Hi, we keep hearing from people who fly 450 to 500 class model helicopters that they want a better tail servo, so let's make one: a mini high-voltage digital servo that sits between the gyro and the tail pitch linkage. At 8.4 V it should stall at 0.59 N m and turn 60° in 0.04 s once it's moving. It also has to hold a steady 1 kg at the end of its horn. Pilots feel slop in the tail straight away, so aim for no more than half a degree of play at the shaft. They also strip gears in crashes and want to change them at home with a screwdriver.

It has to drop into existing frames. The opening takes a 35.5 × 15 mm case, with 5 mm free beyond one end for the lead, and the mounting holes are on 42.2 × 7.5 mm with 5 mm rubber grommets. Keep the case under 36 mm tall, not counting the shaft, and the whole thing under 50 g with its horn but without the lead. The shaft is the standard 25-tooth, 6 mm spline with an M3 screw. Pack a straight horn that the owner drills, with room for a link up to 16 mm out. The gyro gives 6.0 to 8.4 V, 3 A at most, and 760 µs pulses at 560 Hz through the usual three-way 2.54 mm plug. It flies from -10 to +65 °C, in dry weather.

Plan on 5,000 a year at about 40 euros each to make. We're set up like any small-drives firm: presses, plastic, rubber and metal-powder moulding, die casting, turning, milling, grinding, gear cutting down to module 0.3, heat treatment, plating and anodising, board assembly, and the usual catalogue suppliers.

---

**What the tail asks of the motor**

60° in 0.04 s is 1,500°/s, or 250 rpm. With 0.59 N m at stall, peak output is 0.59 × 26.2 / 4 = 3.9 W. The gyro reverses the shaft constantly, so the rotor must be light. I choose a coreless brushed motor. A brushless one would need three half-bridges and rotor sensing, which works against the 40 euros; this one needs a single bridge chip.

The motor has 2.8 ohm and the driver 0.2 ohm, so 8.4 V gives 2.8 A at stall, inside the gyro's 3 A. At 3.35 mN m/A that is 9.4 mN m. Through 90:1 at an assumed 70% efficiency it becomes 0.59 N m. At 250 rpm the motor turns at 22,600 rpm, which leaves 4% of its free speed for friction.

**A motor as wide as the case**

The case is 15 mm wide. Behind 0.9 mm walls a motor could be 13.2 mm across, with only (13.2/15)² = 77% of the volume at the same length. I use the full 15 mm. Its 15.04 mm bore breaks through both side walls, so I cut 4.4 mm windows there to remove the feather edges.

**Ninety to one in a room 13.2 mm wide**

The output wheel, 31 teeth of module 0.4, is 12.9 mm over its tips and fills the width. With a 12-tooth pinion it gives 2.6:1, which leaves 35:1. In two stages that means 5.9:1 each: 53 teeth on a 9-tooth pinion, about 16 mm across at our finest module. That doesn't fit, so there are four stages: 9:35, 11:33, 11:33 and 12:31.

Laid out in a row, the axes span 3 × 6.6 + 8.6 = 28.4 mm. With the motor's radius and the output wheel's, that is 42 mm, too long for the case. I fold the train: the first and third gears share a middle pin, and the second turns above the motor. Motor and output are then 15.2 mm apart.

The second gear's pin can't reach the deck, because the motor pinion is there. A boss bridges the pinion, with a side slot for the first wheel, and the second wheel is cupped over the boss.

**Gears that a hob can reach**

A 20 mm hob cutting 0.64 mm deep needs about 3.5 mm of run-out, so a pinion can't be hobbed hard against its own wheel. Each idler is therefore two pieces of 16MnCr5. The wheel is broached and hardened, then pressed on the pinion's soft, shortened teeth. The last mesh carries 0.59 / 0.0062 = 95 N; over 3.2 mm of face, with a form factor of 0.3, the teeth see about 250 MPa. The motor pinion carries only 7 N and is brass.

**Pins, bores and play**

The middle pin spans 8.6 mm and takes about 95 N from the last pinion and 50 N from the third wheel. Treated as point loads, these bend it with 230 N mm, about 700 MPa in 1.5 mm. Soft steel would bend; a catalogue needle roller at 60 HRC won't, and it comes ground. The pins slide by hand into blind seats at both ends.

The teeth account for about 0.25° at the output. Idler bores 0.01 mm over the pins bring the total to 0.4 to 0.5°. The bores are reamed before hardening and gauged afterwards, and a closed one is lapped by hand.

**The output shaft under the link**

A link 10 mm out pulls 59 N at stall, about 7 mm above the upper bearing. Added to the tooth force in the worst direction, this puts 142 N on the upper bearing (6 × 10 × 3, static 218 N) and 132 N on the lower (4 × 9 × 2.5, 225 N). The lower one sits inside the gear, on a spigot of the deck, so it adds no height. The shaft floats by 0.1 mm, so the case screws never preload the balls.

The spline ends 0.5 mm from a bearing journal wider than itself. A 20 mm hob would need 2.4 mm of run-out even for its 0.3 mm depth, so the blank is moulded in metal with spline, stop lug and sensor slot. The wheel's teeth are hobbed, because moulding shrinkage would swamp 0.016 mm of backlash.

**Why the case is milled aluminium**

A nylon case would be cheaper. Cooled by 30 K, though, it would close the 8.6 mm centres by about 0.02 mm and use up nearly all the backlash. Die casting needs a tool, and every seat would still be machined. At 5,000 a year I mill three pieces of 6061-T6.

The deck's pin seats and spigot are cut in one set-up, and so are all the top cover's seats. The lips leave the cover 0.04 mm of play; the pins, with only 0.003 mm in their seats, line it up more closely. The motor's seat is bored from the other side, so its stage has more backlash, which the gearing divides by 23 before the output.

**Sensor, board and lead**

A potentiometer under the deck reads the output directly through a split tongue that springs in its slot. It is absolute and cheap, but it wears. Its life under the gyro's constant corrections has to be tested before release; if that is too short, a contactless sensor must replace it. The board lies on two ledges of the middle case. A soft pad presses it there and leads the driver's heat into the bottom cover. The driver limits current to 2.9 A, and the firmware, still to be written, has to open the bridge after 0.6 s of stall.

Three 1.2 mm cores leave through a moulded rubber grommet, squeezed between middle case and bottom cover. The sensor's wires pass a notch in the board to a keyed plug underneath. The horn is moulded nylon, 40 mm long.

**Assembly, and a gear change at home**

The first gear slides in under the boss, then the pins drop in. The motor goes up from below and is screwed through the deck. Potentiometer, board with lead, and sensor plug follow. On top go the second gear, lower bearing, output gear and third gear, then the cover with its pressed-in bearing. The bottom cover closes the case, and four M1.6 × 20 screws clamp everything.

For a gear change the horn comes off, those four screws come out, and the gears and pins lift off. The first gear also needs one motor screw removed, since the head is in its way.

**Check against the brief**

- Stall torque: 0.59 N m calculated at 20 °C, with no margin; to be tested, since it rests on 70% efficiency.
- Speed: 0.04 s per 60° under way, unloaded; to be tested. From rest I estimate 0.055 s.
- Holding 1 kg: at 17.9 mm this is 0.18 N m, about 0.83 A and 1.9 W in the winding. Its temperature is to be tested.
- Play: missed at the worst tolerances. It is 0.4 to 0.5° as drawn, but about 1° with all bores at the top of their band and slip fits taken up. Before release the idler bores must be reamed smaller and every one lapped to a gauge once its wheel is pressed on, which is hand work on 15,000 gears a year. The teeth's 0.25°, the pins' 0.12° and the output bearings' 0.09° leave the bores almost nothing, so those bearings need closer fits and the last mesh less backlash; the new bands have to be worked out, and free running tested.
- Gear change with a screwdriver: met, but the motor pinion can't be changed alone, since it is pressed on a motor that is soldered to the board. I therefore sell motor, pinion, board and lead as one spare, soldered together in a jig that holds the board 15.1 mm from the motor's front face, as the ledges do. The owner can draw the old one out from below once the gears and motor screws are out and the sensor is unplugged, but the spare costs far more than a pinion.
- Opening and holes: met. The case is 35.5 × 15 mm; the grommet stands out 3.4 mm at the lead end and the seal film 0.1 mm at the other.
- Height: met, 32.7 mm with the boss.
- Mass: met. I aim for 40.7 g with the horn; the pieces add up to an estimated 44.5 g, which is over that aim but under 50 g.
- Spline, screw and plug: met, with 25 teeth 5.9 mm over the tips (the standard 6 mm size), an M3 × 6 screw and three ways at 2.54 mm. Horn: met, with a link up to 17.9 mm out.
- Supply: to be tested. The driver's limit is set to 2.9 A and the logic takes 10 mA, so the limit's tolerance decides whether it stays under 3 A. That band has to be worked out, and the resistor that sets the limit changed if its top passes 2.99 A. Pulse handling is to be tested with the firmware.
- -10 to +65 °C: stall torque is missed when hot. At 65 °C the copper has 18% more resistance, which leaves 2.4 A and 0.51 N m. The motor needs a winding of lower resistance for the same torque per ampere, unless the buyer means 0.59 N m at room temperature, which I still have to ask. The rest is to be tested.
- 40 euros: not costed, so not shown. The motor, the three milled pieces and the hand lapping have to be priced first. Catalogue pins, a potentiometer, one bridge chip and a moulded output blank serve it.

Other weak spots: there are no gaskets, the motor windows are open seams, and nothing holds the tail once power is off. The changes due before release aren't in the model yet: it still has the wider idler bores, the looser output-bearing fits, the larger backlash in the last mesh and the 2.8 ohm motor.

design.py (build123d, millimetres) builds the pieces and their assembly, and ends with product, the parts list, where each made piece names the folder of its shop programs. Its other words: bodies: what moves as one, the first standing still; joins: how the copies of a body hold; joints: a tree, each at 0 in the pose drawn; couples: gears, screws, belts and cables; cables: drawn only; order: each copy with the way it comes from, and how far; show: about six seconds of the product at work; stands: false if it is held, hung or bolted down; mounted: what a wall, door or bench holds; beside: lies by the product; yearly: how many are made in a year; spec: the ratings, loads, sizes and flows of such a product; drives: what moves each axis; tools: tool points with their payload; tolerances: datums, sizes and fits that matter, by piece. Part 1 of 2:

FILE: design.py
"""Mini high-voltage digital tail servo: a coreless motor and four steel spur stages in a three-piece aluminium case."""

import math
from collections import namedtuple

from build123d import *


# The case's frame: X along the case toward the lead, Y across it, Z from the bottom cover toward the spline.
LENGTH, WIDTH, HEIGHT = 35.5, 15, 32.7
CORNER_R = 1
LOWER_SEAM, DECK, TOP = 6.3, 20.4, 31.4  # the gear deck is level with the upper seam
WALL = 0.9
LIP_H, LIP_PLAY = 0.8, 0.04  # locating lips
LEAD_IN, EDGE_BREAK = 0.3, 0.2  # chamfers of seats, and of thin walls and pin holes
SCREW_X, SCREW_Y = 16.1, 5.85
CASE_SCREWS = [(sx * SCREW_X, sy * SCREW_Y) for sx in (-1, 1) for sy in (-1, 1)]
M16, M16_PITCH, M16_DRILL, M16_CLEAR = 1.6, 0.35, 1.25, 1.8
M3, M3_DRILL = 3, 2.5

# Gears: 35/9 x 33/11 x 33/11 x 31/12 = 90:1. Each pinion is shifted out as far as its wheel is shifted in
Gear = namedtuple("Gear", "module teeth shift backlash topping", defaults=(0,))  # backlash comes off each tooth, topping off its tip
# The motor's seat is bored from the other side of the deck, so its stage has more backlash. The finest hob is module 0.3
MOTOR_PINION, FIRST_WHEEL = Gear(0.3, 9, 0.45, 0.015, topping=0.04), Gear(0.3, 35, -0.45, 0.05)
IDLER_PINION, IDLER_WHEEL = Gear(0.3, 11, 0.4, 0.006, topping=0.04), Gear(0.3, 33, -0.4, 0.006)  # second and third stages
LAST_PINION, OUTPUT_WHEEL = Gear(0.4, 12, 0.4, 0.008, topping=0.04), Gear(0.4, 31, -0.4, 0.008)
PRESSURE_ANGLE = 20
pitch_r = lambda gear: gear.module * gear.teeth / 2
stub_r = lambda gear: pitch_r(gear) + gear.module * gear.shift  # a pinion's teeth are turned down to this under its wheel
tip_r = lambda gear: stub_r(gear) + gear.module - gear.topping
root_r = lambda gear: stub_r(gear) - 1.25 * gear.module

# Axes
OUTPUT_X = 6.8
MIDDLE_X = OUTPUT_X - pitch_r(OUTPUT_WHEEL) - pitch_r(LAST_PINION)
MOTOR_X = MIDDLE_X - pitch_r(FIRST_WHEEL) - pitch_r(MOTOR_PINION)
TRAVEL, STOP_TRAVEL = 60, 65  # commanded, and to the hard stop, each way

MOTOR_D, MOTOR_L, MOTOR_FACE = 15, 15, 18.4
MOTOR_BORE, MOTOR_LEAD_IN = MOTOR_D + 0.04, 0.1
MOTOR_CAN_WALL, MOTOR_FRONT, MOTOR_CAP_OUT, MOTOR_CAP_IN = 0.7, 2, 0.7, 0.8
MOTOR_MAGNET, MOTOR_WINDING = (11.4, 8.6), (13.1, 11.9, 9.4)  # diameters and length
MOTOR_NOSE_D, MOTOR_NOSE_H, MOTOR_SHAFT_D, MOTOR_SHAFT_FLAT = 3.7, 0.8, 1.2, 0.15
MOTOR_SCREWS = [(0, -4.5), (0, 4.5)]
MOTOR_PEG_X, MOTOR_PEG_D, MOTOR_PEG_HOLE, MOTOR_PEG_DEPTH = -4.6, 2, 2.05, 1  # clocks the motor, so it fits with one polarity only
MOTOR_NOTCH_X, MOTOR_NOTCH_W, MOTOR_NOTCH_H = -2.2, 1.4, 0.5  # in the can's rim, for the cap's keys
MOTOR_TABS, MOTOR_TAB_D, MOTOR_TAB_L = [(0, -4), (0, 4)], 0.8, 1.6
WINDOW_W, WINDOW_FOOT = 4.4, 3

# The stack of gears, from the deck up; teeth and pins are greased
COLLAR_H, COLLAR_D, LAST_COLLAR_D, END_PLAY, GEAR_GAP = 0.2, 2.7, 3.6, 0.1, 0.2
FIRST_WHEEL_B, FIRST_PINION_B = 1, 1.6
SECOND_WHEEL_B, SECOND_ROOF, SECOND_PINION_B = 1.3, 1.5, 2.4
THIRD_WHEEL_B, THIRD_PINION_B = 1.7, 3.4
CUP_D, CUP_BORE, CUP_DEPTH = 6.8, 5.5, 2.9  # the second wheel is cupped over the pin boss
MOTOR_PINION_Z, MOTOR_PINION_B, MOTOR_PINION_BORE = 19.5, 2.2, MOTOR_SHAFT_D - 0.01
BORE_LEAD_IN = 0.15  # of the pinions' bores
THIRD_Z = DECK + FIRST_WHEEL_B + FIRST_PINION_B + 2 * COLLAR_H
GEAR_TOP = THIRD_Z + THIRD_PINION_B + THIRD_WHEEL_B + 2 * COLLAR_H
SECOND_Z = GEAR_TOP - SECOND_PINION_B - SECOND_ROOF - 2 * COLLAR_H
CEILING = GEAR_TOP + END_PLAY
# The pins are needle rollers to ISO 3096, up to 0.002 under size and 0.27 short. They slide into blind seats by hand and lift out for a change of gears
PIN_D, MIDDLE_PIN_L, SECOND_PIN_L, PIN_TOP = 1.5, 11.8, 7.8, 30.6
PIN_SEAT, PIN_ROOF = PIN_D + 0.003, PIN_TOP + GEAR_GAP
# With the teeth's backlash this play leaves 0.4 degrees at the output. No wheel here enters so small a bore, so it is reamed before hardening and not honed after it
GEAR_BORE = PIN_D + 0.01
GEAR_BORE_BAND = [0, 0.016]  # as hardened: every bore is gauged, and one that has closed is lapped to size by hand
# A hard wheel is pressed on its pinion's soft, shortened teeth. Their turned tips centre it and their flanks drive it; the bore closes by 0.004 under it
STUB_PRESS, STUB_MOUTH = 0.01, 0.06  # across a tooth and over the tips; the socket's countersink begins so far outside the tips

# Bearings; ring is the thickness of each ring
Bearing = namedtuple("Bearing", "bore outside width ring ball shielded")
UPPER_BEARING, LOWER_BEARING = Bearing(6, 10, 3, 0.45, 1.2, True), Bearing(4, 9, 2.5, 0.6, 1.6, False)
UPPER_BEARING_Z, LOWER_BEARING_Z = CEILING, 22.1
SHOULDER_Z = UPPER_BEARING_Z - END_PLAY  # the output floats by this much, so the case screws never preload the balls
UPPER_SEAT_D, LOWER_SEAT_D = UPPER_BEARING.outside - 0.01, LOWER_BEARING.outside  # N7, pressed into aluminium; JS6, pushed into the steel gear
JOURNAL_D, SPIGOT_D = UPPER_BEARING.bore - 0.01, LOWER_BEARING.bore - 0.01  # g6: the inner rings slide on by hand
UPPER_RELIEF_D, LOWER_RELIEF_D, RELIEF_H = 8.8, 7.8, 0.2  # each seat's floor bears on the outer ring alone

# Output gear; its origin is the underside of its hub, at LOWER_BEARING_Z.
# No hob, broach or header here forms so fine and short an outside spline, so the blank is moulded in metal with it
HUB_D, HUB_H, OUTPUT_WHEEL_B, SHOULDER_D = 11, 1.5, 3.2, 6.6
SEAT_LEAD_IN = (0.15, 0.4)  # across and deep
SPLINE_TEETH, SPLINE_D, SPLINE_ROOT_D, SPLINE_LAND = 25, 5.9, 5.3, 0.14  # the standard 25T, 6 mm servo spline
SPLINE_FOOT, SPLINE_TOP, SPLINE_RUN_OUT = 33, 36.3, 0.5
SLOT_L, SLOT_W, SLOT_DEPTH = 3.6, 1.2, 2  # takes the potentiometer's tongue
STOP_R, STOP_W, STOP_H, STOP_ARC = 5.1, 0.76, 1.4, 30  # stop lug under the hub
HORN_SCREW_L, HORN_THREAD_L, HORN_DRILL_L = 6, 6.8, 7.8

# Top cover
LUG_SPAN, LUG_Z, LUG_T, LUG_R = 47.8, 23, 2.2, 1.6
LUG_HOLE_D, LUG_SLOT_W, LUG_HOLES = 5, 2.6, (42.2, 7.5)  # mini-servo mounting pattern, for rubber grommets
LUG_CHAMFER, TOP_CHAMFER = 0.15, 0.5
BOSS_D, BOSS_CHAMFER, BOSS_HOLE_D = 12.4, 0.6, 6.9
ROOM_L, ROOM_R = 30, 4  # gear room
NICHE_W, NICHE_R, HOLLOW_DEPTH, HOLLOW_END_X, PIN_RIB_W = 7.6, 2.1, 1.5, 0.8, 4.4  # lightening pockets
CASE_SCREW_L, CASE_THREAD_L, CASE_DRILL_L = 20, 4.4, 5.4

# Middle case
PIN_BOSS_D, PINION_ROOM_D, PINION_ROOM_TOP = 5.2, 3.8, 22
SLOT_X = MIDDLE_X - tip_r(FIRST_WHEEL) - GEAR_GAP  # the first wheel reaches under the pin boss to here
SLOT_H = FIRST_WHEEL_B + COLLAR_H + GEAR_GAP
SPIGOT_FOOT_D, SPIGOT_BORE = LOWER_BEARING.bore + 2 * LOWER_BEARING.ring, 2.8
END_LIP_X, STOP_BLOCK_X, STOP_BLOCK_H, STOP_GROOVE_W = -13.4, 3.9, 1.4, 1.2
STOP_GROOVE_ARC = 2 * STOP_TRAVEL + STOP_ARC - 2 * math.degrees((STOP_GROOVE_W - STOP_W) / 2 / STOP_R)
POST_R, BAY_R = 1.75, 2.1
# Two ledges reach down into the bottom cover and locate it. The board lies on their ends, and a key on each enters a notch in its edge
LEDGE_X, LEDGE_L, LEDGE_Y, KEY_L, KEY_H, KEY_R = 2.4, 5, 4.9, 1.5, 0.8, 0.4

# Bottom cover
EAR_Z, RELIEF_R, RELIEF_BLEND, BOTTOM_CHAMFER = 4, 1.7, 0.8, 0.2
FLOOR, TRAY_X, TRAY_W, TRAY_R = 0.8, -13.4, 12, 1.1

# Potentiometer, under the deck
POT_W, POT_H, POT_EAR_T, POT_EAR_R = 9.4, 4.5, 1, 1.6
POT_BUSH_D, POT_BUSH_H, POT_SHAFT_D = SPIGOT_BORE - 0.04, 3, 2
POT_TONGUE_T, POT_SLIT_W, POT_SLIT_L = SLOT_W + 0.08, 0.4, 5.2  # the split tongue springs in its slot, so the sensor has no lash
POT_SCREWS = [(6.6, -2.4), (6.6, 2.4)]
POT_PINS, POT_PIN_D, POT_PIN_L = [(x, -3.8) for x in (-1.5, 0.5, 2.5)], 0.7, 1.5  # the wiper is the middle pin, between the track's ends
SMALL_SCREW_L = 4

# Board and pad
BOARD_X, BOARD_W, BOARD_T, BOARD_R = (-12.8, 13.2), 11.1, 0.8, 1.5
CAP_Z = MOTOR_FACE - MOTOR_L
BOARD_TOP = CAP_Z - 0.1  # clear of the motor, whose tabs are soldered once the board lies on the ledges
BOARD_Z = BOARD_TOP - BOARD_T
NOTCH_PLAY, NOTCH_R, WIRE_NOTCH_L, WIRE_NOTCH_Y = 0.1, 0.5, 4, 4.5
LEAD_PADS, LEAD_PAD_HOLE = [(11.3, y) for y in (-2, 0, 2)], 0.9  # ground, supply, signal
MOTOR_TAB_HOLE = MOTOR_TAB_D + 0.3
DRIVER_X, DRIVER_BODY, DRIVER_SPAN, DRIVER_PITCH, DRIVER_LEG = 3.2, (4.4, 5, 1.1), 6.4, 0.65, (0.25, 0.15)  # HTSSOP-16, over the pad
PAD_L, PAD_W, PAD_T = 4, 11, 2  # squeezed to 1.7, between the ledges

# The sensor's plug and its socket under the board: JST ACH, three ways at 1.2, mated from the open bottom
SOCKET_AT, SOCKET_W, SOCKET_Y, SOCKET_H, SOCKET_PITCH = (7.3, 1.25), 5.4, (-2, 2.3), 1.4, 1.2
SOCKET_FLOOR, SOCKET_WALL, SOCKET_KEY, SOCKET_GRIP = 0.2, 0.6, 0.3, 0.03

# Grommet: width, height and corner radius of each step
NOTCH_W, NOTCH_H = 5.4, 2.8  # closing the case squeezes the neck's rubber by a fifth onto the cores, which are also bonded in
GROMMET_NECK, GROMMET_NOSE, GROMMET_FLANGE, GROMMET_HEEL = (NOTCH_W, 3.2, 1.1), (5.4, 2.9, 0.6), (6.7, 3.9, 0.8), (5.4, 3.9, 1.1)
GROMMET_NOSE_L, GROMMET_FLANGE_L, GROMMET_HEEL_L = 1.7, 1.7, 0.9
GROMMET_TIP, GROMMET_SHOULDER_R = (5, 2.2, 0.5), 0.45  # the nose tapers to the tip
CORE_D, CORE_PITCH = 1.2, 1.25
POT_WIRE_D, POT_WIRE_BEND, POT_WIRE_Y = 0.6, 3, 5.4  # the wires cross the bay in an S, which leaves 3 mm of slack for plugging

# Inspection seal across the lower seam
SEAL_W, SEAL_H, SEAL_T = 10.4, 6, 0.1

# Straight horn, undrilled
HORN_SPAN, HORN_ROOT_W, HORN_TIP_R, HORN_ARM_T, HORN_EDGE_R = 40, 7.4, 2.1, 2.6, 0.5
HORN_REACH = HORN_SPAN / 2 - HORN_TIP_R  # where the user drills for the ball link
HORN_H, HORN_HUB_D, HORN_NECK_D, HORN_FLOOR = 5.7, 8.6, 8, 1
HORN_RECESS_D, HORN_HOLE_D, HORN_DRAFT, HORN_ROOT_R = 6.2, 3.2, 1, 0.25
HORN_PRESS = 0.06  # its socket is so much smaller across than the 25T spline, and stays tight when the nylon has swollen in room air

# Plug: JR-type three-way socket, 2.54 pitch, for 0.64 square pins
PLUG_L, PLUG_W, PLUG_T, PLUG_PITCH, PLUG_KEY = 14.2, 8, 2.6, 2.54, 0.5
PLUG_SKIN, PLUG_NOSE, PLUG_MOUTH = 0.45, 0.7, 1.2
PLUG_WINDOW_X, LATCH_X, LATCH_ROOT_X, LATCH_W = 5.5, 7.3, 10.8, 1.6
CONTACT_W, CONTACT_BOX_L, CONTACT_TAIL_L, CONTACT_BORE = 1.7, 6.2, 4.5, 0.7

STAND = Plane((0, 0, LUG_SPAN / 2), x_dir=(0, 0, 1), z_dir=(0, -1, 0)).location
PLUG_AT = Pos(16, 6.2, 3.62) * Rot(64, 35, 43)
HORN_AT = Pos(-26, 23, HORN_H) * Rot(180, 0, 58)

# The coiled lead: the middle core's way, and the direction across the flat toward the signal core
LEAD_WAY = [
    ((1.5, -2.5, 51), (-1, 0.2, 0)), ((2.5, 2, 57.5), (-0.9, 0.4, 0.1)), ((8, 6, 63), (-0.7, 0.7, 0)),
    ((14.5, 8.5, 59.5), (-0.8, 0.5, -0.4)), ((11.5, 4, 52), (-0.6, 0.6, -0.6)), ((4.5, 3.5, 54.5), (-0.5, 0.5, -0.7)),
    ((5, 9.5, 57), (-0.5, 0.5, -0.7)), ((12, 12, 52), (-0.3, 0.5, -0.8)), ((10, 6, 46.5), (-0.2, 0.4, -0.9)),
    ((4, 7.5, 47), (-0.1, 0.4, -0.9)), ((4.5, 14, 48), (0, 0.3, -1)), ((11, 14.5, 46), (0.1, 0.3, -1)),
    ((10, 8.5, 43), (0.4, -0.1, -0.9)), ((4.5, 9, 38.5), (0.4, -0.1, -0.9)), ((7, 16, 36.5), (0.3, -0.2, -0.9)),
    ((13.5, 16, 37), (0.5, 0, -0.9)), ((13, 9.5, 34), (0.7, -0.2, -0.6)), ((8.5, 9.5, 27.5), (0.7, -0.3, -0.6)),
    ((10.5, 16.5, 25), (0.6, -0.3, -0.8)), ((17, 17.5, 29), (0.7, 0, -0.7)), ((16, 11, 27.5), (0.9, -0.3, -0.4)),
    ((14.5, 10, 20.5), (0.9, -0.4, -0.1)), ((16.5, 17, 16.5), (0.8, -0.6, -0.2)), ((21.5, 19.5, 22.5), (0.9, -0.2, -0.5)),
    ((20.5, 13.5, 24), (0.9, -0.4, -0.3)), ((19.5, 13, 18), (0.9, -0.5, -0.1)), ((21.5, 20, 14), (0.8, -0.5, -0.3)),
    ((26.5, 22.5, 19), (0.7, 0, -0.7)), ((26, 16.5, 19), (0.9, -0.3, -0.4)), ((22.5, 17, 11.5), (0.9, -0.5, -0.2)),
    ((25, 23, 7), (0.8, -0.5, -0.4)), ((30.5, 24.5, 13), (0.7, -0.2, -0.6)), ((28.5, 18.5, 13.5), (0.5, 0, -0.9)),
]

UP, DOWN = (Align.CENTER, Align.CENTER, Align.MIN), (Align.CENTER, Align.CENTER, Align.MAX)
level = Plane.XY.offset


# ---------------------------------------------------------------- outlines

def polar(radius, angle):
    return radius * math.cos(angle), radius * math.sin(angle)


def half_tooth(gear, radius):
    """Half the angle that a tooth takes up at this radius."""
    involute = lambda a: math.tan(a) - a
    pressure = math.radians(PRESSURE_ANGLE)
    thickness = gear.module * (math.pi / 2 + 2 * gear.shift * math.tan(pressure)) - gear.backlash
    return thickness / (2 * pitch_r(gear)) + involute(pressure) - involute(math.acos(min(pitch_r(gear) * math.cos(pressure) / radius, 1)))


def toothed(gear):
    """Involute teeth, one of them on +X."""
    root, tip, base_r = root_r(gear), tip_r(gear), pitch_r(gear) * math.cos(math.radians(PRESSURE_ANGLE))
    foot = max(base_r, root)
    flank = [(r, half_tooth(gear, r)) for r in (foot + (tip - foot) * part for part in (0, 0.1, 0.3, 0.65, 1))]
    step, edges = 2 * math.pi / gear.teeth, []
    for k in range(gear.teeth):
        middle, base = k * step, flank[0][1]
        for side in (-1, 1):
            edges += [Edge.make_three_point_arc(*[polar(r, middle + side * a) for r, a in arc]) for arc in (flank[:3], flank[2:])]
            if foot > root:
                edges.append(Edge.make_line(polar(root, middle + side * base), polar(foot, middle + side * base)))
        edges.append(Edge.make_three_point_arc(*[polar(tip, middle + side * flank[-1][1]) for side in (-1, 0, 1)]))
        edges.append(Edge.make_three_point_arc(*[polar(root, middle + a) for a in (base, step / 2, step - base)]))
    face = Face(Wire(edges))
    return face if face.normal_at().Z > 0 else -face


def socket_radii(pinion):
    """The narrowest and the widest of the broached hole that takes a pinion's shortened teeth, and its countersink."""
    return root_r(pinion) + 0.4 * pinion.module, stub_r(pinion) - STUB_PRESS / 2, stub_r(pinion) + STUB_MOUTH


def stub_socket(pinion):
    """That hole has the pinion's own involute flanks and round tips, smaller by the press."""
    inner, outer, _ = socket_radii(pinion)
    with BuildSketch() as outline:
        add(toothed(pinion._replace(backlash=pinion.backlash + STUB_PRESS)))
        Circle(outer, mode=Mode.INTERSECT)
        Circle(inner)
    return outline.sketch


def spline_corners(press=0.0):
    """The straight-sided serrations of the output spline, or of a socket that is smaller across by the press."""
    step = 2 * math.pi / SPLINE_TEETH
    corners = [(SPLINE_D / 2, 0, -1), (SPLINE_D / 2, 0, 1), (SPLINE_ROOT_D / 2, 0.5, -1), (SPLINE_ROOT_D / 2, 0.5, 1)]
    return [polar(r - press / 2, (k + part) * step + side * SPLINE_LAND / 2 / r) for k in range(SPLINE_TEETH) for r, part, side in corners]


def flatted(d):
    """Section of the motor's shaft, and of the bore that is pressed on it; the flat is toward +X."""
    with BuildSketch() as outline:
        Circle(d / 2)
        with Locations((d / 2, 0)):
            Rectangle(2 * MOTOR_SHAFT_FLAT, d, mode=Mode.SUBTRACT)
    return outline.sketch


def case_outline():
    with BuildSketch() as outline:
        RectangleRounded(LENGTH, WIDTH, CORNER_R)
    return outline.sketch


def lug_outline():
    """Both lugs: four holes, each open to the tip."""
    with BuildSketch() as outline:
        RectangleRounded(LUG_SPAN, WIDTH, LUG_R)
        with GridLocations(*LUG_HOLES, 2, 2):
            Circle(LUG_HOLE_D / 2, mode=Mode.SUBTRACT)
        with GridLocations(LUG_SPAN, LUG_HOLES[1], 2, 2):
            Rectangle(LUG_HOLE_D, LUG_SLOT_W, mode=Mode.SUBTRACT)
    return outline.sketch


def gear_room(play=0.0):
    with BuildSketch() as outline:
        RectangleRounded(ROOM_L - 2 * play, WIDTH - 2 * WALL - 2 * play, ROOM_R - play)
    return outline.sketch


def niches():
    """They lighten the top cover's end walls between the screws."""
    with BuildSketch() as outline:
        RectangleRounded(LENGTH - 2 * WALL, NICHE_W, NICHE_R)
    return outline.sketch


def ceiling_hollow():
    """It lightens the ceiling round the rib that holds both gear pins."""
    with BuildSketch() as outline:
        add(gear_room())
        with Locations((HOLLOW_END_X, 0)):
            Rectangle(ROOM_L, WIDTH, align=(Align.MIN, Align.CENTER), mode=Mode.SUBTRACT)
        with Locations((OUTPUT_X, 0)):
            SlotCenterToCenter(2 * (OUTPUT_X - MOTOR_X), PIN_RIB_W, mode=Mode.SUBTRACT)
        fillet(outline.vertices().group_by(Axis.X)[-1], NICHE_R)
    return outline.sketch


def end_lip():
    """Locates the top cover at the motor end."""
    with BuildSketch() as outline:
        add(gear_room(LIP_PLAY))
        with Locations((END_LIP_X, 0)):
            Rectangle(ROOM_L, WIDTH, align=(Align.MIN, Align.CENTER), mode=Mode.SUBTRACT)
    return outline.sketch


def stop_groove():
    with BuildSketch() as outline:
        SlotArc(Edge.make_circle(STOP_R, Plane((OUTPUT_X, 0, 0)), -STOP_GROOVE_ARC / 2, STOP_GROOVE_ARC / 2), STOP_GROOVE_W)
    return outline.sketch


def stop_block():
    """Locates the top cover at the lead end, and carries the stop groove."""
    with BuildSketch() as outline:
        add(gear_room(LIP_PLAY))
        with Locations((STOP_BLOCK_X, 0)):
            Rectangle(ROOM_L, WIDTH, align=(Align.MAX, Align.CENTER), mode=Mode.SUBTRACT)
    return outline.sketch


def stop_lug():
    with BuildSketch() as outline:
        SlotArc(Edge.make_circle(STOP_R, Plane.XY, -STOP_ARC / 2, STOP_ARC / 2), STOP_W)
    return outline.sketch


def sensor_bay():
    """The middle case's room: wide between the screw posts, and narrow beside the motor's ring, where the walls carry the ledges."""
    step_x = LEDGE_X + LEDGE_L / 2
    with BuildSketch() as wide:
        with Locations((step_x, 0)):
            Rectangle(LENGTH / 2 - WALL - step_x, WIDTH - 2 * WALL, align=(Align.MIN, Align.CENTER))
        with Locations(*CASE_SCREWS):
            Circle(POST_R, mode=Mode.SUBTRACT)
        fillet(wide.vertices(), BAY_R)
    with BuildSketch() as outline:
        with Locations((MOTOR_X, 0)):
            Rectangle(OUTPUT_X - MOTOR_X, 2 * LEDGE_Y, align=(Align.MIN, Align.CENTER))
            Circle(MOTOR_BORE / 2 + WALL, mode=Mode.SUBTRACT)
        fillet(outline.vertices().group_by(Axis.X)[0], BAY_R)
        add(wide.sketch)
    return outline.sketch


def board_tray():
    """The bottom cover's pocket."""
    with BuildSketch() as outline:
        with Locations((TRAY_X, 0)):
            Rectangle(LENGTH / 2 - WALL - TRAY_X, TRAY_W, align=(Align.MIN, Align.CENTER))
        with Locations(*CASE_SCREWS):
            Circle(RELIEF_R + FLOOR, mode=Mode.SUBTRACT)
        fillet([v for v in outline.vertices() if abs(v.Y) > 1], TRAY_R)
    return outline.sketch


def ledges(length):
    """Section of both ledges, or of their keys."""
    outer = TRAY_W / 2 - LIP_PLAY
    with BuildSketch() as outline:
        with Locations((LEDGE_X, 0)), GridLocations(0, outer + LEDGE_Y, 1, 2):
            RectangleRounded(length, outer - LEDGE_Y, KEY_R)
    return outline.sketch


def sole_outline():
    """The bottom cover below its ears, with the corners relieved for the screw heads."""
    with BuildSketch() as outline:
        Rectangle(LENGTH, WIDTH)
        with GridLocations(2 * (SCREW_X + RELIEF_R), 2 * (SCREW_Y + RELIEF_R), 2, 2):
            Rectangle(4 * RELIEF_R, 4 * RELIEF_R, mode=Mode.SUBTRACT)
        inner = [v for v in outline.vertices() if abs(v.X) < SCREW_X and abs(v.Y) < SCREW_Y]
        fillet(inner, RELIEF_R)
        fillet([v for v in outline.vertices() if abs(v.X) > SCREW_X + 1 or abs(v.Y) > SCREW_Y + 1], RELIEF_BLEND)
    return outline.sketch


def cable_notch():
    """Half of it lies in the middle case and half in the bottom cover."""
    with BuildSketch(Plane.YZ.offset(LENGTH / 2)) as outline:
        with Locations((0, LOWER_SEAM)):
            Rectangle(NOTCH_W, NOTCH_H)
    return outline.sketch


def board_outline():
    with BuildSketch() as outline:
        with Locations((sum(BOARD_X) / 2, 0)):
            RectangleRounded(BOARD_X[1] - BOARD_X[0], BOARD_W, BOARD_R)
        with Locations((LEDGE_X, 0)), GridLocations(0, BOARD_W, 1, 2):  # for the keys
            RectangleRounded(KEY_L + 2 * NOTCH_PLAY, BOARD_W - 2 * (LEDGE_Y - NOTCH_PLAY), NOTCH_R, mode=Mode.SUBTRACT)
        with Locations((SOCKET_AT[0], BOARD_W / 2)):  # for the sensor's wires
            RectangleRounded(WIRE_NOTCH_L, BOARD_W - 2 * WIRE_NOTCH_Y, NOTCH_R, mode=Mode.SUBTRACT)
    return outline.sketch


def sensor_plug_outline(grip=0.0):
    """Two keys on its flanks take a pull on the wires, and let it into the socket one way only."""
    width, nose = SOCKET_W - 2 * SOCKET_WALL - grip, SOCKET_Y[0] + SOCKET_WALL
    with BuildSketch() as outline:
        with Locations((0, nose)):
            Rectangle(width, SOCKET_Y[1] - nose, align=(Align.CENTER, Align.MIN))
            Rectangle(width + 2 * SOCKET_KEY, SOCKET_PITCH, align=(Align.CENTER, Align.MIN))
    return outline.sketch


def rim(part, z, radius, x=0.0):
    """The circular edge of that radius about the upright through x, at height z."""
    circles = part.edges().filter_by(GeomType.CIRCLE)
    return [e for e in circles if abs(e.radius - radius) < 1e-4 and (e.arc_center - Vector(x, 0, z)).length < 1e-4]


# ---------------------------------------------------------------- the case

def make_top_cover():
    with BuildPart() as cover:
        with BuildSketch(level(LUG_Z)):
            add(lug_outline())
        extrude(amount=LUG_T)
        chamfer(cover.edges().group_by(Axis.Z)[-1], LUG_CHAMFER)
        with BuildSketch(level(DECK)):
            add(case_outline())
        extrude(amount=TOP - DECK)
        chamfer(cover.edges().group_by(Axis.Z)[-1], TOP_CHAMFER)
        with Locations((OUTPUT_X, 0, TOP)):
            Cylinder(BOSS_D / 2, HEIGHT - TOP, align=UP)
        chamfer(cover.edges().group_by(Axis.Z)[-1], BOSS_CHAMFER)
        with BuildSketch(level(DECK)):
            add(gear_room())
        extrude(amount=CEILING - DECK, mode=Mode.SUBTRACT)
        chamfer(cover.faces().sort_by(Axis.Z)[0].inner_wires()[0].edges(), EDGE_BREAK)
        with BuildSketch(level(DECK)):
            add(niches())
        extrude(amount=CEILING - DECK, mode=Mode.SUBTRACT)
        with BuildSketch(level(CEILING)):
            add(ceiling_hollow())
        extrude(amount=HOLLOW_DEPTH, mode=Mode.SUBTRACT)
        with Locations((OUTPUT_X, 0, UPPER_BEARING_Z)):  # seat of an MR106 bearing
            Cylinder(UPPER_SEAT_D / 2, UPPER_BEARING.width, align=UP, mode=Mode.SUBTRACT)
            Cylinder(UPPER_RELIEF_D / 2, UPPER_BEARING.width + RELIEF_H, align=UP, mode=Mode.SUBTRACT)
            Hole(BOSS_HOLE_D / 2)
        with Locations((MOTOR_X, 0, CEILING), (MIDDLE_X, 0, CEILING)):  # the gear pins' upper ends
            Cylinder(PIN_SEAT / 2, PIN_ROOF - CEILING, align=UP, mode=Mode.SUBTRACT)
        with Locations(*[(x, y, DECK) for x, y in CASE_SCREWS]):
            Cylinder(M16 / 2, CASE_THREAD_L, align=UP, mode=Mode.SUBTRACT)
            Cylinder(M16_DRILL / 2, CASE_DRILL_L, align=UP, mode=Mode.SUBTRACT)
        chamfer(rim(cover, CEILING, UPPER_SEAT_D / 2, OUTPUT_X), LEAD_IN)
        chamfer(rim(cover, CEILING, PIN_SEAT / 2, MOTOR_X) + rim(cover, CEILING, PIN_SEAT / 2, MIDDLE_X), EDGE_BREAK)
    return cover.part


def make_middle_case():
    with BuildPart() as case:
        with BuildSketch(level(LOWER_SEAM)):
            add(case_outline())
        extrude(amount=DECK - LOWER_SEAM)
        # on the deck: lips for the top cover, the stop groove, the lower bearing's spigot and the pin boss
        with BuildSketch(level(DECK)):
            add(end_lip())
        extrude(amount=LIP_H)
        with BuildSketch(level(DECK)):
            add(stop_block())
            add(stop_groove(), mode=Mode.SUBTRACT)
        extrude(amount=STOP_BLOCK_H)
        with Locations((OUTPUT_X, 0, DECK)):
            Cylinder(SPIGOT_FOOT_D / 2, LOWER_BEARING_Z - DECK, align=UP)
        with Locations((OUTPUT_X, 0, LOWER_BEARING_Z)):  # takes a 618/4 bearing
            Cylinder(SPIGOT_D / 2, LOWER_BEARING.width, align=UP)
        chamfer(case.edges().group_by(Axis.Z)[-1], LEAD_IN)
        with Locations((MOTOR_X, 0, DECK)):
            Cylinder(PIN_BOSS_D / 2, SECOND_Z - DECK, align=UP)
        with Locations((SLOT_X, 0, DECK)):
            Box(PIN_BOSS_D, PIN_BOSS_D, SLOT_H, align=(Align.MIN, Align.CENTER, Align.MIN), mode=Mode.SUBTRACT)
        # from below: the board's ledges, the sensor bay, the motor's bore and windows, and the grommet's notch
        with BuildSketch(level(BOARD_TOP)):
            add(ledges(LEDGE_L))
        extrude(amount=LOWER_SEAM - BOARD_TOP)
        with BuildSketch(level(BOARD_TOP)):
            add(ledges(KEY_L))
        extrude(amount=-KEY_H)
        chamfer(case.edges().group_by(Axis.Z)[0], LEAD_IN)
        with BuildSketch(level(LOWER_SEAM)):
            add(sensor_bay())
        extrude(amount=MOTOR_FACE - LOWER_SEAM, mode=Mode.SUBTRACT)
        with Locations((MOTOR_X, 0, LOWER_SEAM)):
            Cone(MOTOR_BORE / 2 + MOTOR_LEAD_IN, MOTOR_BORE / 2, MOTOR_LEAD_IN, align=UP, mode=Mode.SUBTRACT)
        with Locations((MOTOR_X, 0, MOTOR_FACE)):
            Cylinder(MOTOR_BORE / 2, MOTOR_L, align=DOWN, mode=Mode.SUBTRACT)
            Box(WINDOW_W, 2 * WIDTH, MOTOR_L, align=DOWN, mode=Mode.SUBTRACT)
            Cylinder(PINION_ROOM_D / 2, PINION_ROOM_TOP - MOTOR_FACE, align=UP, mode=Mode.SUBTRACT)
            with Locations((MOTOR_PEG_X, 0)):
                Cylinder(MOTOR_PEG_HOLE / 2, MOTOR_PEG_DEPTH, align=UP, mode=Mode.SUBTRACT)
        extrude(cable_notch(), amount=-2 * WALL, mode=Mode.SUBTRACT)
        with Locations((OUTPUT_X, 0, DECK)):
            Hole(SPIGOT_BORE / 2)
            with Locations(*POT_SCREWS):
                Hole(M16 / 2)
        with Locations((MIDDLE_X, 0, DECK)):
            Hole(PIN_SEAT / 2, DECK - (PIN_TOP - MIDDLE_PIN_L))
        with Locations((MOTOR_X, 0, SECOND_Z)):
            Hole(PIN_SEAT / 2, SECOND_Z - (PIN_TOP - SECOND_PIN_L))
        with Locations(*CASE_SCREWS, *[(MOTOR_X + x, y) for x, y in MOTOR_SCREWS]):
            Hole(M16_CLEAR / 2)
        chamfer(rim(case, DECK, PIN_SEAT / 2, MIDDLE_X) + rim(case, SECOND_Z, PIN_SEAT / 2, MOTOR_X), EDGE_BREAK)
    return case.part


def make_bottom_cover():
    with BuildPart() as cover:
        extrude(sole_outline(), amount=EAR_Z)
        chamfer(cover.edges().group_by(Axis.Z)[0], BOTTOM_CHAMFER)
        with BuildSketch(level(EAR_Z)):
            add(case_outline())
        extrude(amount=LOWER_SEAM - EAR_Z)
        with BuildSketch(level(FLOOR)):
            add(board_tray())
        extrude(amount=LOWER_SEAM, mode=Mode.SUBTRACT)
        chamfer(cover.faces().sort_by(Axis.Z)[-1].inner_wires()[0].edges(), LEAD_IN)
        with Locations((MOTOR_X, 0, LOWER_SEAM)):
            Cone(MOTOR_BORE / 2, MOTOR_BORE / 2 + MOTOR_LEAD_IN, MOTOR_LEAD_IN, align=DOWN, mode=Mode.SUBTRACT)
        with Locations((MOTOR_X, 0, WINDOW_FOOT)):
            Cylinder(MOTOR_BORE / 2, LOWER_SEAM, align=UP, mode=Mode.SUBTRACT)
            Box(WINDOW_W, 2 * WIDTH, LOWER_SEAM, align=UP, mode=Mode.SUBTRACT)
        extrude(cable_notch(), amount=-2 * WALL, mode=Mode.SUBTRACT)
        with Locations(*[(x, y, LOWER_SEAM) for x, y in CASE_SCREWS]):
            Hole(M16_CLEAR / 2)
    return cover.part


# ---------------------------------------------------------------- the gears

def compound_pinion(gear, full_b, stub_b, stub_on_top, collar_d):
    """A pinion between two thrust collars; under its wheel the teeth are turned down to a shoulder, with a lead-in."""
    length = full_b + stub_b + 2 * COLLAR_H
    stub_end = Plane((0, 0, length - COLLAR_H), z_dir=(0, 0, -1), x_dir=(1, 0, 0)) if stub_on_top else level(COLLAR_H)
    with BuildPart() as pinion:
        with BuildSketch(stub_end):
            add(toothed(gear))
            Circle(stub_r(gear), mode=Mode.INTERSECT)
        extrude(amount=stub_b)
        with Locations(stub_end):
            Cone(stub_r(gear) - LEAD_IN, stub_r(gear) - LEAD_IN + stub_b, stub_b, align=UP, mode=Mode.INTERSECT)
        with BuildSketch(stub_end.offset(stub_b)):
            add(toothed(gear))
        extrude(amount=full_b)
        Cylinder(collar_d / 2, length, align=UP)
        Hole(GEAR_BORE / 2)
        chamfer(rim(pinion, 0, GEAR_BORE / 2) + rim(pinion, length, GEAR_BORE / 2), BORE_LEAD_IN)
    return pinion.part


def compound_wheel(gear, width, pinion, entered_from_top):
    inner, _, mouth = socket_radii(pinion)
    with BuildPart() as wheel:
        with BuildSketch():
            add(toothed(gear))
            add(stub_socket(pinion), mode=Mode.SUBTRACT)
        extrude(amount=width)
        with Locations(level(width) if entered_from_top else -Plane.XY):
            CounterSinkHole(inner / 2, mouth, width, counter_sink_angle=90)
    return wheel.part


def make_motor_pinion():
    with BuildPart() as pinion:
        extrude(toothed(MOTOR_PINION), amount=MOTOR_PINION_B)
        extrude(flatted(MOTOR_PINION_BORE), amount=MOTOR_PINION_B, mode=Mode.SUBTRACT)
        with Locations(-Plane.XY):
            CounterSinkHole(MOTOR_PINION_BORE / 4, MOTOR_SHAFT_D / 2 + BORE_LEAD_IN, MOTOR_PINION_B, counter_sink_angle=90)
    return pinion.part


def make_first_wheel():
    return compound_wheel(FIRST_WHEEL, FIRST_WHEEL_B, IDLER_PINION, True)


def make_first_pinion():
    return compound_pinion(IDLER_PINION, FIRST_PINION_B, FIRST_WHEEL_B, False, COLLAR_D)


def make_second_wheel():
    inner, _, mouth = socket_radii(IDLER_PINION)
    with BuildPart() as wheel:
        extrude(toothed(IDLER_WHEEL), amount=SECOND_WHEEL_B)
        Cylinder(CUP_D / 2, CUP_DEPTH + SECOND_ROOF, align=UP)
        Cylinder(CUP_BORE / 2, CUP_DEPTH, align=UP, mode=Mode.SUBTRACT)
        with BuildSketch(level(CUP_DEPTH)):
            add(stub_socket(IDLER_PINION))
        extrude(amount=SECOND_ROOF, mode=Mode.SUBTRACT)
        with Locations((0, 0, CUP_DEPTH + SECOND_ROOF)):
            CounterSinkHole(inner / 2, mouth, SECOND_ROOF, counter_sink_angle=90)
    return wheel.part


def make_second_pinion():
    return compound_pinion(IDLER_PINION, SECOND_PINION_B, SECOND_ROOF, False, COLLAR_D)


def make_third_wheel():
    return compound_wheel(IDLER_WHEEL, THIRD_WHEEL_B, LAST_PINION, False)


def make_third_pinion():
    return compound_pinion(LAST_PINION, THIRD_PINION_B, THIRD_WHEEL_B, True, LAST_COLLAR_D)


def make_output_gear():
    shoulder, foot, top = (z - LOWER_BEARING_Z for z in (SHOULDER_Z, SPLINE_FOOT - SPLINE_RUN_OUT, SPLINE_TOP))
    recess = LOWER_BEARING.width + RELIEF_H
    with BuildPart() as gear:
        with BuildSketch(level(foot)):
            Polygon(*spline_corners(), align=None)
        extrude(amount=top - foot)
        with Locations((0, 0, top)):  # lead-in for the horn
            Cone(SPLINE_D / 2 - LEAD_IN + top, SPLINE_D / 2 - LEAD_IN, top, align=DOWN, mode=Mode.INTERSECT)
        with Locations((0, 0, foot)):  # the grooves run out, and lead the bearing onto the journal
            Cone(JOURNAL_D / 2, SPLINE_ROOT_D / 2 - 0.01, SPLINE_RUN_OUT, align=UP)
        Cylinder(JOURNAL_D / 2, foot, align=UP)  # takes an MR106 bearing
        Cylinder(SHOULDER_D / 2, shoulder, align=UP)
        Cylinder(HUB_D / 2, HUB_H, align=UP)
        with BuildSketch(level(HUB_H)):
            add(toothed(OUTPUT_WHEEL))
        extrude(amount=OUTPUT_WHEEL_B)
        extrude(stop_lug(), amount=-STOP_H)
        Cylinder(LOWER_SEAT_D / 2, LOWER_BEARING.width, align=UP, mode=Mode.SUBTRACT)  # seat of a 618/4 bearing
        Cone(LOWER_SEAT_D / 2 + SEAT_LEAD_IN[0], LOWER_SEAT_D / 2, SEAT_LEAD_IN[1], align=UP, mode=Mode.SUBTRACT)
        Cylinder(LOWER_RELIEF_D / 2, recess, align=UP, mode=Mode.SUBTRACT)
        with BuildSketch(level(recess)):
            SlotOverall(SLOT_L, SLOT_W)
        extrude(amount=SLOT_DEPTH, mode=Mode.SUBTRACT)
        chamfer(gear.faces().filter_by(Plane.XY).filter_by_position(Axis.Z, recess, recess)[0].inner_wires()[0].edges(), LEAD_IN)
        with Locations((0, 0, top)):
            Hole(M3 / 2, HORN_THREAD_L)
            Hole(M3_DRILL / 2, HORN_DRILL_L)
    return gear.part


# ---------------------------------------------------------------- other made pieces

def make_board():
    with BuildPart() as board:
        extrude(board_outline(), amount=BOARD_T)
        for places, d in ((LEAD_PADS, LEAD_PAD_HOLE), ([(MOTOR_X + x, y) for x, y in MOTOR_TABS], MOTOR_TAB_HOLE)):
            with Locations(*places):
                Hole(d / 2)
    return board.part


def make_thermal_pad():
    """Soft gap filler: holds the board against the ledges with about 5 N, and leads the driver's heat into the bottom cover."""
    with BuildPart() as pad:
        with BuildSketch():
            RectangleRounded(PAD_L, PAD_W, CORNER_R)
        extrude(amount=PAD_T)
    return pad.part


def grommet_way():
    with BuildSketch(Plane.YZ) as way:
        SlotOverall(2 * CORE_PITCH + CORE_D, CORE_D)
    return way.sketch


def make_grommet():
    """The origin is on the case's outer face; the lead leaves along +X."""
    steps = [(GROMMET_HEEL, -WALL - GROMMET_HEEL_L, GROMMET_HEEL_L), (GROMMET_NECK, -WALL, WALL), (GROMMET_FLANGE, 0, GROMMET_FLANGE_L)]
    with BuildPart() as grommet:
        for section, start, length in steps:
            with BuildSketch(Plane.YZ.offset(start)):
                RectangleRounded(*section)
            extrude(amount=length)
        fillet(grommet.edges().group_by(Axis.X)[-1], GROMMET_SHOULDER_R)
        for section, x in ((GROMMET_NOSE, GROMMET_FLANGE_L), (GROMMET_TIP, GROMMET_FLANGE_L + GROMMET_NOSE_L)):
            with BuildSketch(Plane.YZ.offset(x)):
                RectangleRounded(*section)
        loft(ruled=True)
        fillet(grommet.edges().group_by(Axis.X)[-1], EDGE_BREAK)
        extrude(grommet_way(), amount=LENGTH, both=True, mode=Mode.SUBTRACT)
    return grommet.part


def make_seal():
    with BuildPart() as seal:
        with BuildSketch():
            Ellipse(SEAL_W / 2, SEAL_H / 2)
        extrude(amount=SEAL_T)
    return seal.part


def make_horn():
    """The origin is the mouth of its spline socket."""
    arm_z, socket = HORN_H - HORN_ARM_T, SPLINE_TOP - SPLINE_FOOT
    tip_x, lean = HORN_REACH, math.tan(math.radians(HORN_DRAFT))
    slope = math.asin((HORN_ROOT_W / 2 - HORN_TIP_R) / tip_x)
    end_x, end_y, root_y = tip_x + HORN_TIP_R * math.sin(slope), HORN_TIP_R * math.cos(slope), HORN_ROOT_W / 2 / math.cos(slope)
    with BuildPart() as horn:
        with BuildSketch(level(arm_z)):
            with BuildLine():
                ThreePointArc((end_x, -end_y), (HORN_SPAN / 2, 0), (end_x, end_y))
                Polyline((end_x, end_y), (0, root_y), (-end_x, end_y))
                ThreePointArc((-end_x, end_y), (-HORN_SPAN / 2, 0), (-end_x, -end_y))
                Polyline((-end_x, -end_y), (0, -root_y), (end_x, -end_y))
            make_face()
        extrude(amount=HORN_ARM_T, taper=HORN_DRAFT)
        with Locations((0, 0, arm_z)):
            Cone(HORN_HUB_D / 2, HORN_HUB_D / 2 - HORN_ARM_T * lean, HORN_ARM_T, align=UP)
        fillet(horn.faces().sort_by(Axis.Z)[-1].outer_wire().edges(), HORN_EDGE_R)
        Cone(HORN_NECK_D / 2 - arm_z * lean, HORN_NECK_D / 2, arm_z, align=UP)
        with BuildSketch():
            Polygon(*spline_corners(HORN_PRESS), align=None)
        extrude(amount=socket, mode=Mode.SUBTRACT)
        Hole(HORN_HOLE_D / 2)
        with Locations((0, 0, socket + HORN_FLOOR)):
            depth = HORN_H - socket - HORN_FLOOR
            Cone(HORN_RECESS_D / 2, HORN_RECESS_D / 2 + depth * lean, depth, align=UP, mode=Mode.SUBTRACT)
        fillet(rim(horn, arm_z, HORN_NECK_D / 2) + rim(horn, socket + HORN_FLOOR, HORN_RECESS_D / 2), HORN_ROOT_R)
    return horn.part


# ---------------------------------------------------------------- bought pieces

def make_motor_can():
    """Steel can with the magnet on its bearing tube; the origin is the middle of the front face."""
    with BuildPart() as can:
        Cylinder(MOTOR_D / 2, MOTOR_L - MOTOR_CAP_OUT, align=DOWN)
        with Locations((0, 0, -MOTOR_FRONT)):
            Cylinder(MOTOR_D / 2 - MOTOR_CAN_WALL, MOTOR_L, align=DOWN, mode=Mode.SUBTRACT)
            Cylinder(MOTOR_MAGNET[0] / 2, MOTOR_MAGNET[1], align=DOWN)
        Cylinder(MOTOR_NOSE_D / 2, MOTOR_NOSE_H, align=UP)
        with Locations((MOTOR_PEG_X, 0)):
            Cylinder(MOTOR_PEG_D / 2, MOTOR_NOSE_H, align=UP)
        chamfer(can.edges().group_by(Axis.Z)[-1], LEAD_IN)
        with Locations((MOTOR_NOTCH_X, 0, MOTOR_CAP_OUT - MOTOR_L)):
            Box(MOTOR_NOTCH_W, MOTOR_D, MOTOR_NOTCH_H, align=UP, mode=Mode.SUBTRACT)
        Hole(MOTOR_SHAFT_D / 2 + 0.02)
        with Locations(*MOTOR_SCREWS):
            Hole(M16 / 2, SMALL_SCREW_L - 1)
    return can.part


def make_motor_cap():
    """Brush cap with the two solder tabs; the origin is the middle of its outer face."""
    with BuildPart() as cap:
        Cylinder(MOTOR_D / 2 - 0.1, MOTOR_CAP_OUT, align=UP)
        with BuildSketch(level(MOTOR_CAP_OUT)):
            Circle(MOTOR_D / 2 - 0.1)
            with Locations((MOTOR_NOTCH_X, 0)):
                Rectangle(MOTOR_NOTCH_W, MOTOR_D, mode=Mode.INTERSECT)
        extrude(amount=MOTOR_NOTCH_H)
        Cylinder(MOTOR_D / 2 - MOTOR_CAN_WALL, MOTOR_CAP_OUT + MOTOR_CAP_IN, align=UP)
        with Locations(*MOTOR_TABS):
            Cylinder(MOTOR_TAB_D / 2, MOTOR_TAB_L, align=DOWN)
    return cap.part


def make_motor_rotor():
    """Hollow winding, commutator and shaft, about the can's origin."""
    outer, inner, length = MOTOR_WINDING
    foot, shoulder = MOTOR_CAP_OUT + MOTOR_CAP_IN - MOTOR_L + END_PLAY, MOTOR_PINION_Z + BORE_LEAD_IN - MOTOR_FACE
    with BuildPart() as rotor:
        with Locations((0, 0, -MOTOR_FRONT - LEAD_IN)):
            Cylinder(outer / 2, length, align=DOWN)
            Cylinder(inner / 2, MOTOR_MAGNET[1], align=DOWN, mode=Mode.SUBTRACT)
        with Locations((0, 0, foot)):
            Cylinder(MOTOR_SHAFT_D, MOTOR_FRONT, align=UP)
            Cylinder(MOTOR_SHAFT_D / 2, shoulder - foot, align=UP)
        with BuildSketch(level(shoulder)):  # the end of the flat stops the pinion, at its countersink
            add(flatted(MOTOR_SHAFT_D))
        extrude(amount=MOTOR_PINION_B - BORE_LEAD_IN)
        chamfer(rotor.edges().group_by(Axis.Z)[-1], 0.1)
    return rotor.part


def make_pot_body():
    """The origin is the middle of the face that bears on the deck."""
    ear_x, ear_y = POT_SCREWS[1]
    with BuildPart() as body:
        with BuildSketch():
            RectangleRounded(POT_W, POT_W, CORNER_R)
        extrude(amount=-POT_H)
        with BuildSketch():
            RectangleRounded(ear_x + POT_EAR_R, 2 * (ear_y + POT_EAR_R), POT_EAR_R, align=(Align.MIN, Align.CENTER))
            with Locations(*POT_SCREWS):
                Circle(M16_CLEAR / 2, mode=Mode.SUBTRACT)
        extrude(amount=-POT_EAR_T)
        Cylinder(POT_BUSH_D / 2, POT_BUSH_H, align=UP)
        chamfer(body.edges().group_by(Axis.Z)[-1], GEAR_GAP)
        with Locations((0, 0, -POT_EAR_T)):
            Cylinder(POT_SHAFT_D / 2 + 0.02, POT_H + POT_BUSH_H, align=UP, mode=Mode.SUBTRACT)
            Cylinder(POT_W / 2 - 1, POT_H - 2 * POT_EAR_T, align=DOWN, mode=Mode.SUBTRACT)
            Cylinder(POT_SHAFT_D / 2 + 0.02, POT_H - 1.5 * POT_EAR_T, align=DOWN, mode=Mode.SUBTRACT)
        with Locations(*[(x, y, -POT_H) for x, y in POT_PINS]):
            Cylinder(POT_PIN_D / 2, POT_PIN_L, align=DOWN)
    return body.part


def make_pot_shaft():
    """Wiper disc, shaft and tongue, about the body's origin."""
    neck, foot = LOWER_BEARING_Z + LOWER_BEARING.width - MOTOR_FACE, POT_EAR_T / 2 - POT_H + END_PLAY
    with BuildPart() as shaft:
        with Locations((0, 0, foot)):
            Cylinder(POT_SHAFT_D / 2, neck - foot, align=UP)
        with Locations((0, 0, -POT_EAR_T - END_PLAY)):
            Cylinder(POT_W / 2 - 1.3, POT_H - 2 * POT_EAR_T - LEAD_IN, align=DOWN)
        with BuildSketch(level(neck)):
            Circle(POT_SHAFT_D / 2)
            Rectangle(POT_SHAFT_D, POT_TONGUE_T, mode=Mode.INTERSECT)
        extrude(amount=SLOT_DEPTH)
        chamfer(shaft.edges().group_by(Axis.Z)[-1].filter_by(GeomType.LINE), GEAR_GAP)
        with Locations((0, 0, neck + SLOT_DEPTH)):
            Box(2 * POT_SHAFT_D, POT_SLIT_W, POT_SLIT_L, align=DOWN, mode=Mode.SUBTRACT)
    return shaft.part


def make_bridge_driver():
    """The origin is its place on the board; its legs are drawn flat"""
    with BuildPart() as chip:
        Box(*DRIVER_BODY, align=UP)
        with GridLocations(0, DRIVER_PITCH, 1, 8):
            Box(DRIVER_SPAN, *DRIVER_LEG, align=UP)
    return chip.part


def make_sensor_socket():
    """The origin is its place on the board; the wires leave toward +Y."""
    with BuildPart() as socket:
        with Locations((0, sum(SOCKET_Y) / 2)):
            Box(SOCKET_W, SOCKET_Y[1] - SOCKET_Y[0], SOCKET_H, align=DOWN)
        with BuildSketch(level(-SOCKET_FLOOR)):
            add(sensor_plug_outline(SOCKET_GRIP))
        extrude(amount=-SOCKET_H, mode=Mode.SUBTRACT)
    return socket.part


def make_sensor_plug():
    """Without its contacts, about the socket's origin."""
    with BuildPart() as plug:
        with BuildSketch(level(-SOCKET_FLOOR)):
            add(sensor_plug_outline())
        extrude(amount=SOCKET_FLOOR - SOCKET_H)
        chamfer(plug.edges().group_by(Axis.Z)[-1], 0.1)
    return plug.part


def ball_row(bearing):
    return (bearing.outside + bearing.bore) / 4


def make_inner_ring(bearing):
    with BuildPart() as ring:
        Cylinder(bearing.bore / 2 + bearing.ring, bearing.width, align=UP)
        Hole(bearing.bore / 2)
        chamfer(rim(ring, 0, bearing.bore / 2) + rim(ring, bearing.width, bearing.bore / 2), 0.1)
        with Locations((0, 0, bearing.width / 2)):
            Torus(ball_row(bearing), bearing.ball / 2 + 0.02, mode=Mode.SUBTRACT)
    return ring.part


def make_outer_ring(bearing):
    """With its balls, drawn as one ring, and any sunk shields"""
    land = bearing.outside / 2 - bearing.ring
    with BuildPart() as ring:
        Cylinder(bearing.outside / 2, bearing.width, align=UP)
        chamfer(ring.edges().filter_by(GeomType.CIRCLE), 0.1)
        Hole(bearing.bore / 2 + bearing.ring + 0.02 if bearing.shielded else land)
        with Locations((0, 0, 0), (0, 0, bearing.width)):
            Cylinder(land, 0.2, mode=Mode.SUBTRACT)
        with Locations((0, 0, bearing.width / 2)):
            Torus(ball_row(bearing), bearing.ball / 2)
    return ring.part

def make_pin(length):
    with BuildPart() as pin:
        Cylinder(PIN_D / 2, length, align=UP)
        fillet(pin.edges().filter_by(GeomType.CIRCLE), PIN_D / 10)
    return pin.part


def make_screw(d, length):
    """ISO 7045 pan head with a cross recess."""
    head_d, head_h = {M16: (3.2, 1.3), M3: (5.6, 2.4)}[d]
    with BuildPart() as screw:
        with BuildSketch(Plane.XZ):
            with BuildLine():
                Polyline((0, head_h), (0, -length), (0.38 * d, -length), (d / 2, 0.12 * d - length), (d / 2, 0), (head_d / 2, 0), (head_d / 2, 0.55 * head_h))
                shoulder = TangentArc((head_d / 2, 0.55 * head_h), (0.42 * head_d, 0.84 * head_h), tangent=(0, 1))
                TangentArc((0, head_h), shoulder @ 1, tangent=(1, 0))
            make_face()
        revolve(axis=Axis.Z)
        for size, z in ((0.74 * head_d, head_h), (0.28 * head_d, 0.25 * head_h)):
            with BuildSketch(level(z)) as cross:
                Rectangle(size, 0.15 * head_d)
                Rectangle(0.15 * head_d, size)
                fillet(cross.vertices().sort_by_distance((0, 0, 0))[:4], (size - 0.15 * head_d) / 3.5)
        loft(mode=Mode.SUBTRACT)
    return screw.part


def make_plug_housing():
    """The origin is the middle of its mouth; the latches lie toward +Z."""
    front, top = (Align.MIN, Align.CENTER, Align.CENTER), (Align.MIN, Align.CENTER, Align.MAX)
    with BuildPart() as plug:
        Box(PLUG_L, PLUG_W, PLUG_T, align=front)
        chamfer(plug.edges().filter_by(Axis.X).group_by(Axis.Z)[0], PLUG_KEY)  # keyed by two bevelled edges
        with GridLocations(0, PLUG_PITCH, 1, 3):
            Box(PLUG_L, PLUG_MOUTH, PLUG_MOUTH, align=front, mode=Mode.SUBTRACT)
            with Locations((PLUG_NOSE, 0)):
                Box(PLUG_L, CONTACT_W, CONTACT_W, align=front, mode=Mode.SUBTRACT)
        with Locations((PLUG_WINDOW_X, 0, PLUG_T / 2)):
            Box(LATCH_ROOT_X - PLUG_WINDOW_X, 2 * PLUG_PITCH + CONTACT_W + PLUG_KEY, PLUG_SKIN, align=top, mode=Mode.SUBTRACT)
        with Locations((LATCH_ROOT_X - LATCH_W, 0, PLUG_T / 2)):  # the outer latches' slots break through the edges
            Box(LATCH_W, PLUG_W, PLUG_SKIN, align=top, mode=Mode.SUBTRACT)
        with Locations((LATCH_X, 0, PLUG_T / 2)), GridLocations(0, PLUG_PITCH, 1, 3):  # latch tongues and their barbs
            Box(LATCH_ROOT_X - LATCH_X, LATCH_W, PLUG_SKIN, align=top)
            Box(PLUG_NOSE, LATCH_W, PLUG_SKIN + LEAD_IN, align=top)
    return plug.part


def make_plug_contact():
    front = (Align.MIN, Align.CENTER, Align.CENTER)
    with BuildPart() as contact:
        Box(CONTACT_BOX_L, CONTACT_W, CONTACT_W, align=front)
        fillet(contact.edges().filter_by(Axis.X), GEAR_GAP)
        Box(CONTACT_BOX_L - PLUG_NOSE, CONTACT_BORE, CONTACT_BORE, align=front, mode=Mode.SUBTRACT)
        with Locations((0, 0, CONTACT_W / 2)):  # the seam of the folded box
            Box(CONTACT_BOX_L, 0.1, 0.3, align=front, mode=Mode.SUBTRACT)
        with Locations((CONTACT_BOX_L, 0, -LEAD_IN)):  # crimp
            Box(CONTACT_TAIL_L, CORE_D, CONTACT_W - 2 * LEAD_IN, align=front)
    return contact.part


# ---------------------------------------------------------------- places

def meshed(gear, other, other_angle, toward):
    """The angle at which a gear meshes with another, from whose axis it lies in the direction 'toward'."""
    return toward + 180 + 180 / gear.teeth - (other_angle - toward) * other.teeth / gear.teeth


THIRD_ANGLE = meshed(LAST_PINION, OUTPUT_WHEEL, 0, 180)
SECOND_ANGLE = meshed(IDLER_PINION, IDLER_WHEEL, THIRD_ANGLE, 180)
FIRST_ANGLE = meshed(IDLER_PINION, IDLER_WHEEL, SECOND_ANGLE, 0)
MOTOR_ANGLE = meshed(MOTOR_PINION, FIRST_WHEEL, FIRST_ANGLE, 180)
OUT, IN = [0, -1, 0], [0, 1, 0]  # toward the spline, and toward the bottom cover


def at(x, y, z, turn=0.0):
    """A place in the case's frame."""
    return STAND * Pos(x, y, z) * Rot(0, 0, turn)


def point(x, y, z):
    return list(at(x, y, z).position)


def way(x, y, z):
    return list(at(x, y, z).position - STAND.position)


def lead_core(k):
    """One core of the lead, from its pad through the grommet and the coil to its contact: -1 ground, 0 supply, 1 signal."""
    across = k * CORE_PITCH
    inside = [(point(*LEAD_PADS[k + 1], BOARD_TOP), way(1, 0, 2))]
    inside += [(point(LENGTH / 2 + x, across, LOWER_SEAM), way(1, 0, 0)) for x in (-WALL - GROMMET_HEEL_L, GROMMET_FLANGE_L + GROMMET_NOSE_L)]
    plug = [(PLUG_AT * Pos(x, -k * PLUG_PITCH, 0)).position for x in (PLUG_L, PLUG_NOSE + CONTACT_BOX_L + CONTACT_TAIL_L)]
    coil = [Vector(inside[-1][0]), *[Vector(p) + Vector(side).normalized() * across for p, side in LEAD_WAY], plug[0]]
    outside = [(list(b), list(((b - a).normalized() + (c - b).normalized()).normalized())) for a, b, c in zip(coil, coil[1:], coil[2:])]
    return [["case", *p] for p in inside + outside + [(list(p), list((plug[1] - plug[0]).normalized())) for p in plug]]


def pot_wire(k):
    """From the potentiometer across the bay, down through the board's notch and back into the plug: 3.3 V, wiper, ground."""
    (pin_x, pin_y), pin_end = POT_PINS[k], MOTOR_FACE - POT_H - POT_PIN_L
    x, rear, plug_z = SOCKET_AT[0] + (k - 1) * SOCKET_PITCH, SOCKET_AT[1] + SOCKET_Y[1], BOARD_Z - (SOCKET_H + SOCKET_FLOOR) / 2
    down, across, crossing = way(0, 0, -1), way(0, 1, 0), pin_end - POT_WIRE_BEND
    places = [(point(OUTPUT_X + pin_x, pin_y, pin_end), down), (point(OUTPUT_X + pin_x, pin_y + POT_WIRE_BEND, crossing), across), (point(x, POT_WIRE_Y - POT_WIRE_BEND, crossing), across),
              (point(x, POT_WIRE_Y, crossing - POT_WIRE_BEND), down), (point(x, POT_WIRE_Y, plug_z + POT_WIRE_Y - rear), down), (point(x, rear, plug_z), way(0, -1, 0))]
    return [["case", *place] for place in places]


if __name__ == "__main__":
    small_screw, case_screw, contact = make_screw(M16, SMALL_SCREW_L), make_screw(M16, CASE_SCREW_L), make_plug_contact()
    flip = Rot(180, 0, 0)
    assembly = Compound(children=[
        STAND * make_middle_case(),  # Middle case-1
        STAND * make_top_cover(),  # Top cover-1
        STAND * make_bottom_cover(),  # Bottom cover-1
        *[at(x, y, EAR_Z) * flip * case_screw for x, y in CASE_SCREWS],  # Case screw
        at(MOTOR_X, 0, MOTOR_FACE) * make_motor_can(),  # Motor can-1
        at(MOTOR_X, 0, CAP_Z) * make_motor_cap(),  # Motor cap-1
        at(MOTOR_X, 0, MOTOR_FACE, MOTOR_ANGLE) * make_motor_rotor(),  # Motor rotor-1
        *[at(MOTOR_X + x, y, DECK) * small_screw for x, y in MOTOR_SCREWS],  # Motor screw
        at(MOTOR_X, 0, MOTOR_PINION_Z, MOTOR_ANGLE) * make_motor_pinion(),  # Motor pinion-1
        at(MIDDLE_X, 0, PIN_TOP - MIDDLE_PIN_L) * make_pin(MIDDLE_PIN_L),  # Middle pin-1
        at(MOTOR_X, 0, PIN_TOP - SECOND_PIN_L) * make_pin(SECOND_PIN_L),  # Second pin-1
        at(MIDDLE_X, 0, DECK, FIRST_ANGLE) * make_first_pinion(),  # First pinion-1
        at(MIDDLE_X, 0, DECK + COLLAR_H, FIRST_ANGLE) * make_first_wheel(),  # First wheel-1
        at(MOTOR_X, 0, SECOND_Z, SECOND_ANGLE) * make_second_pinion(),  # Second pinion-1
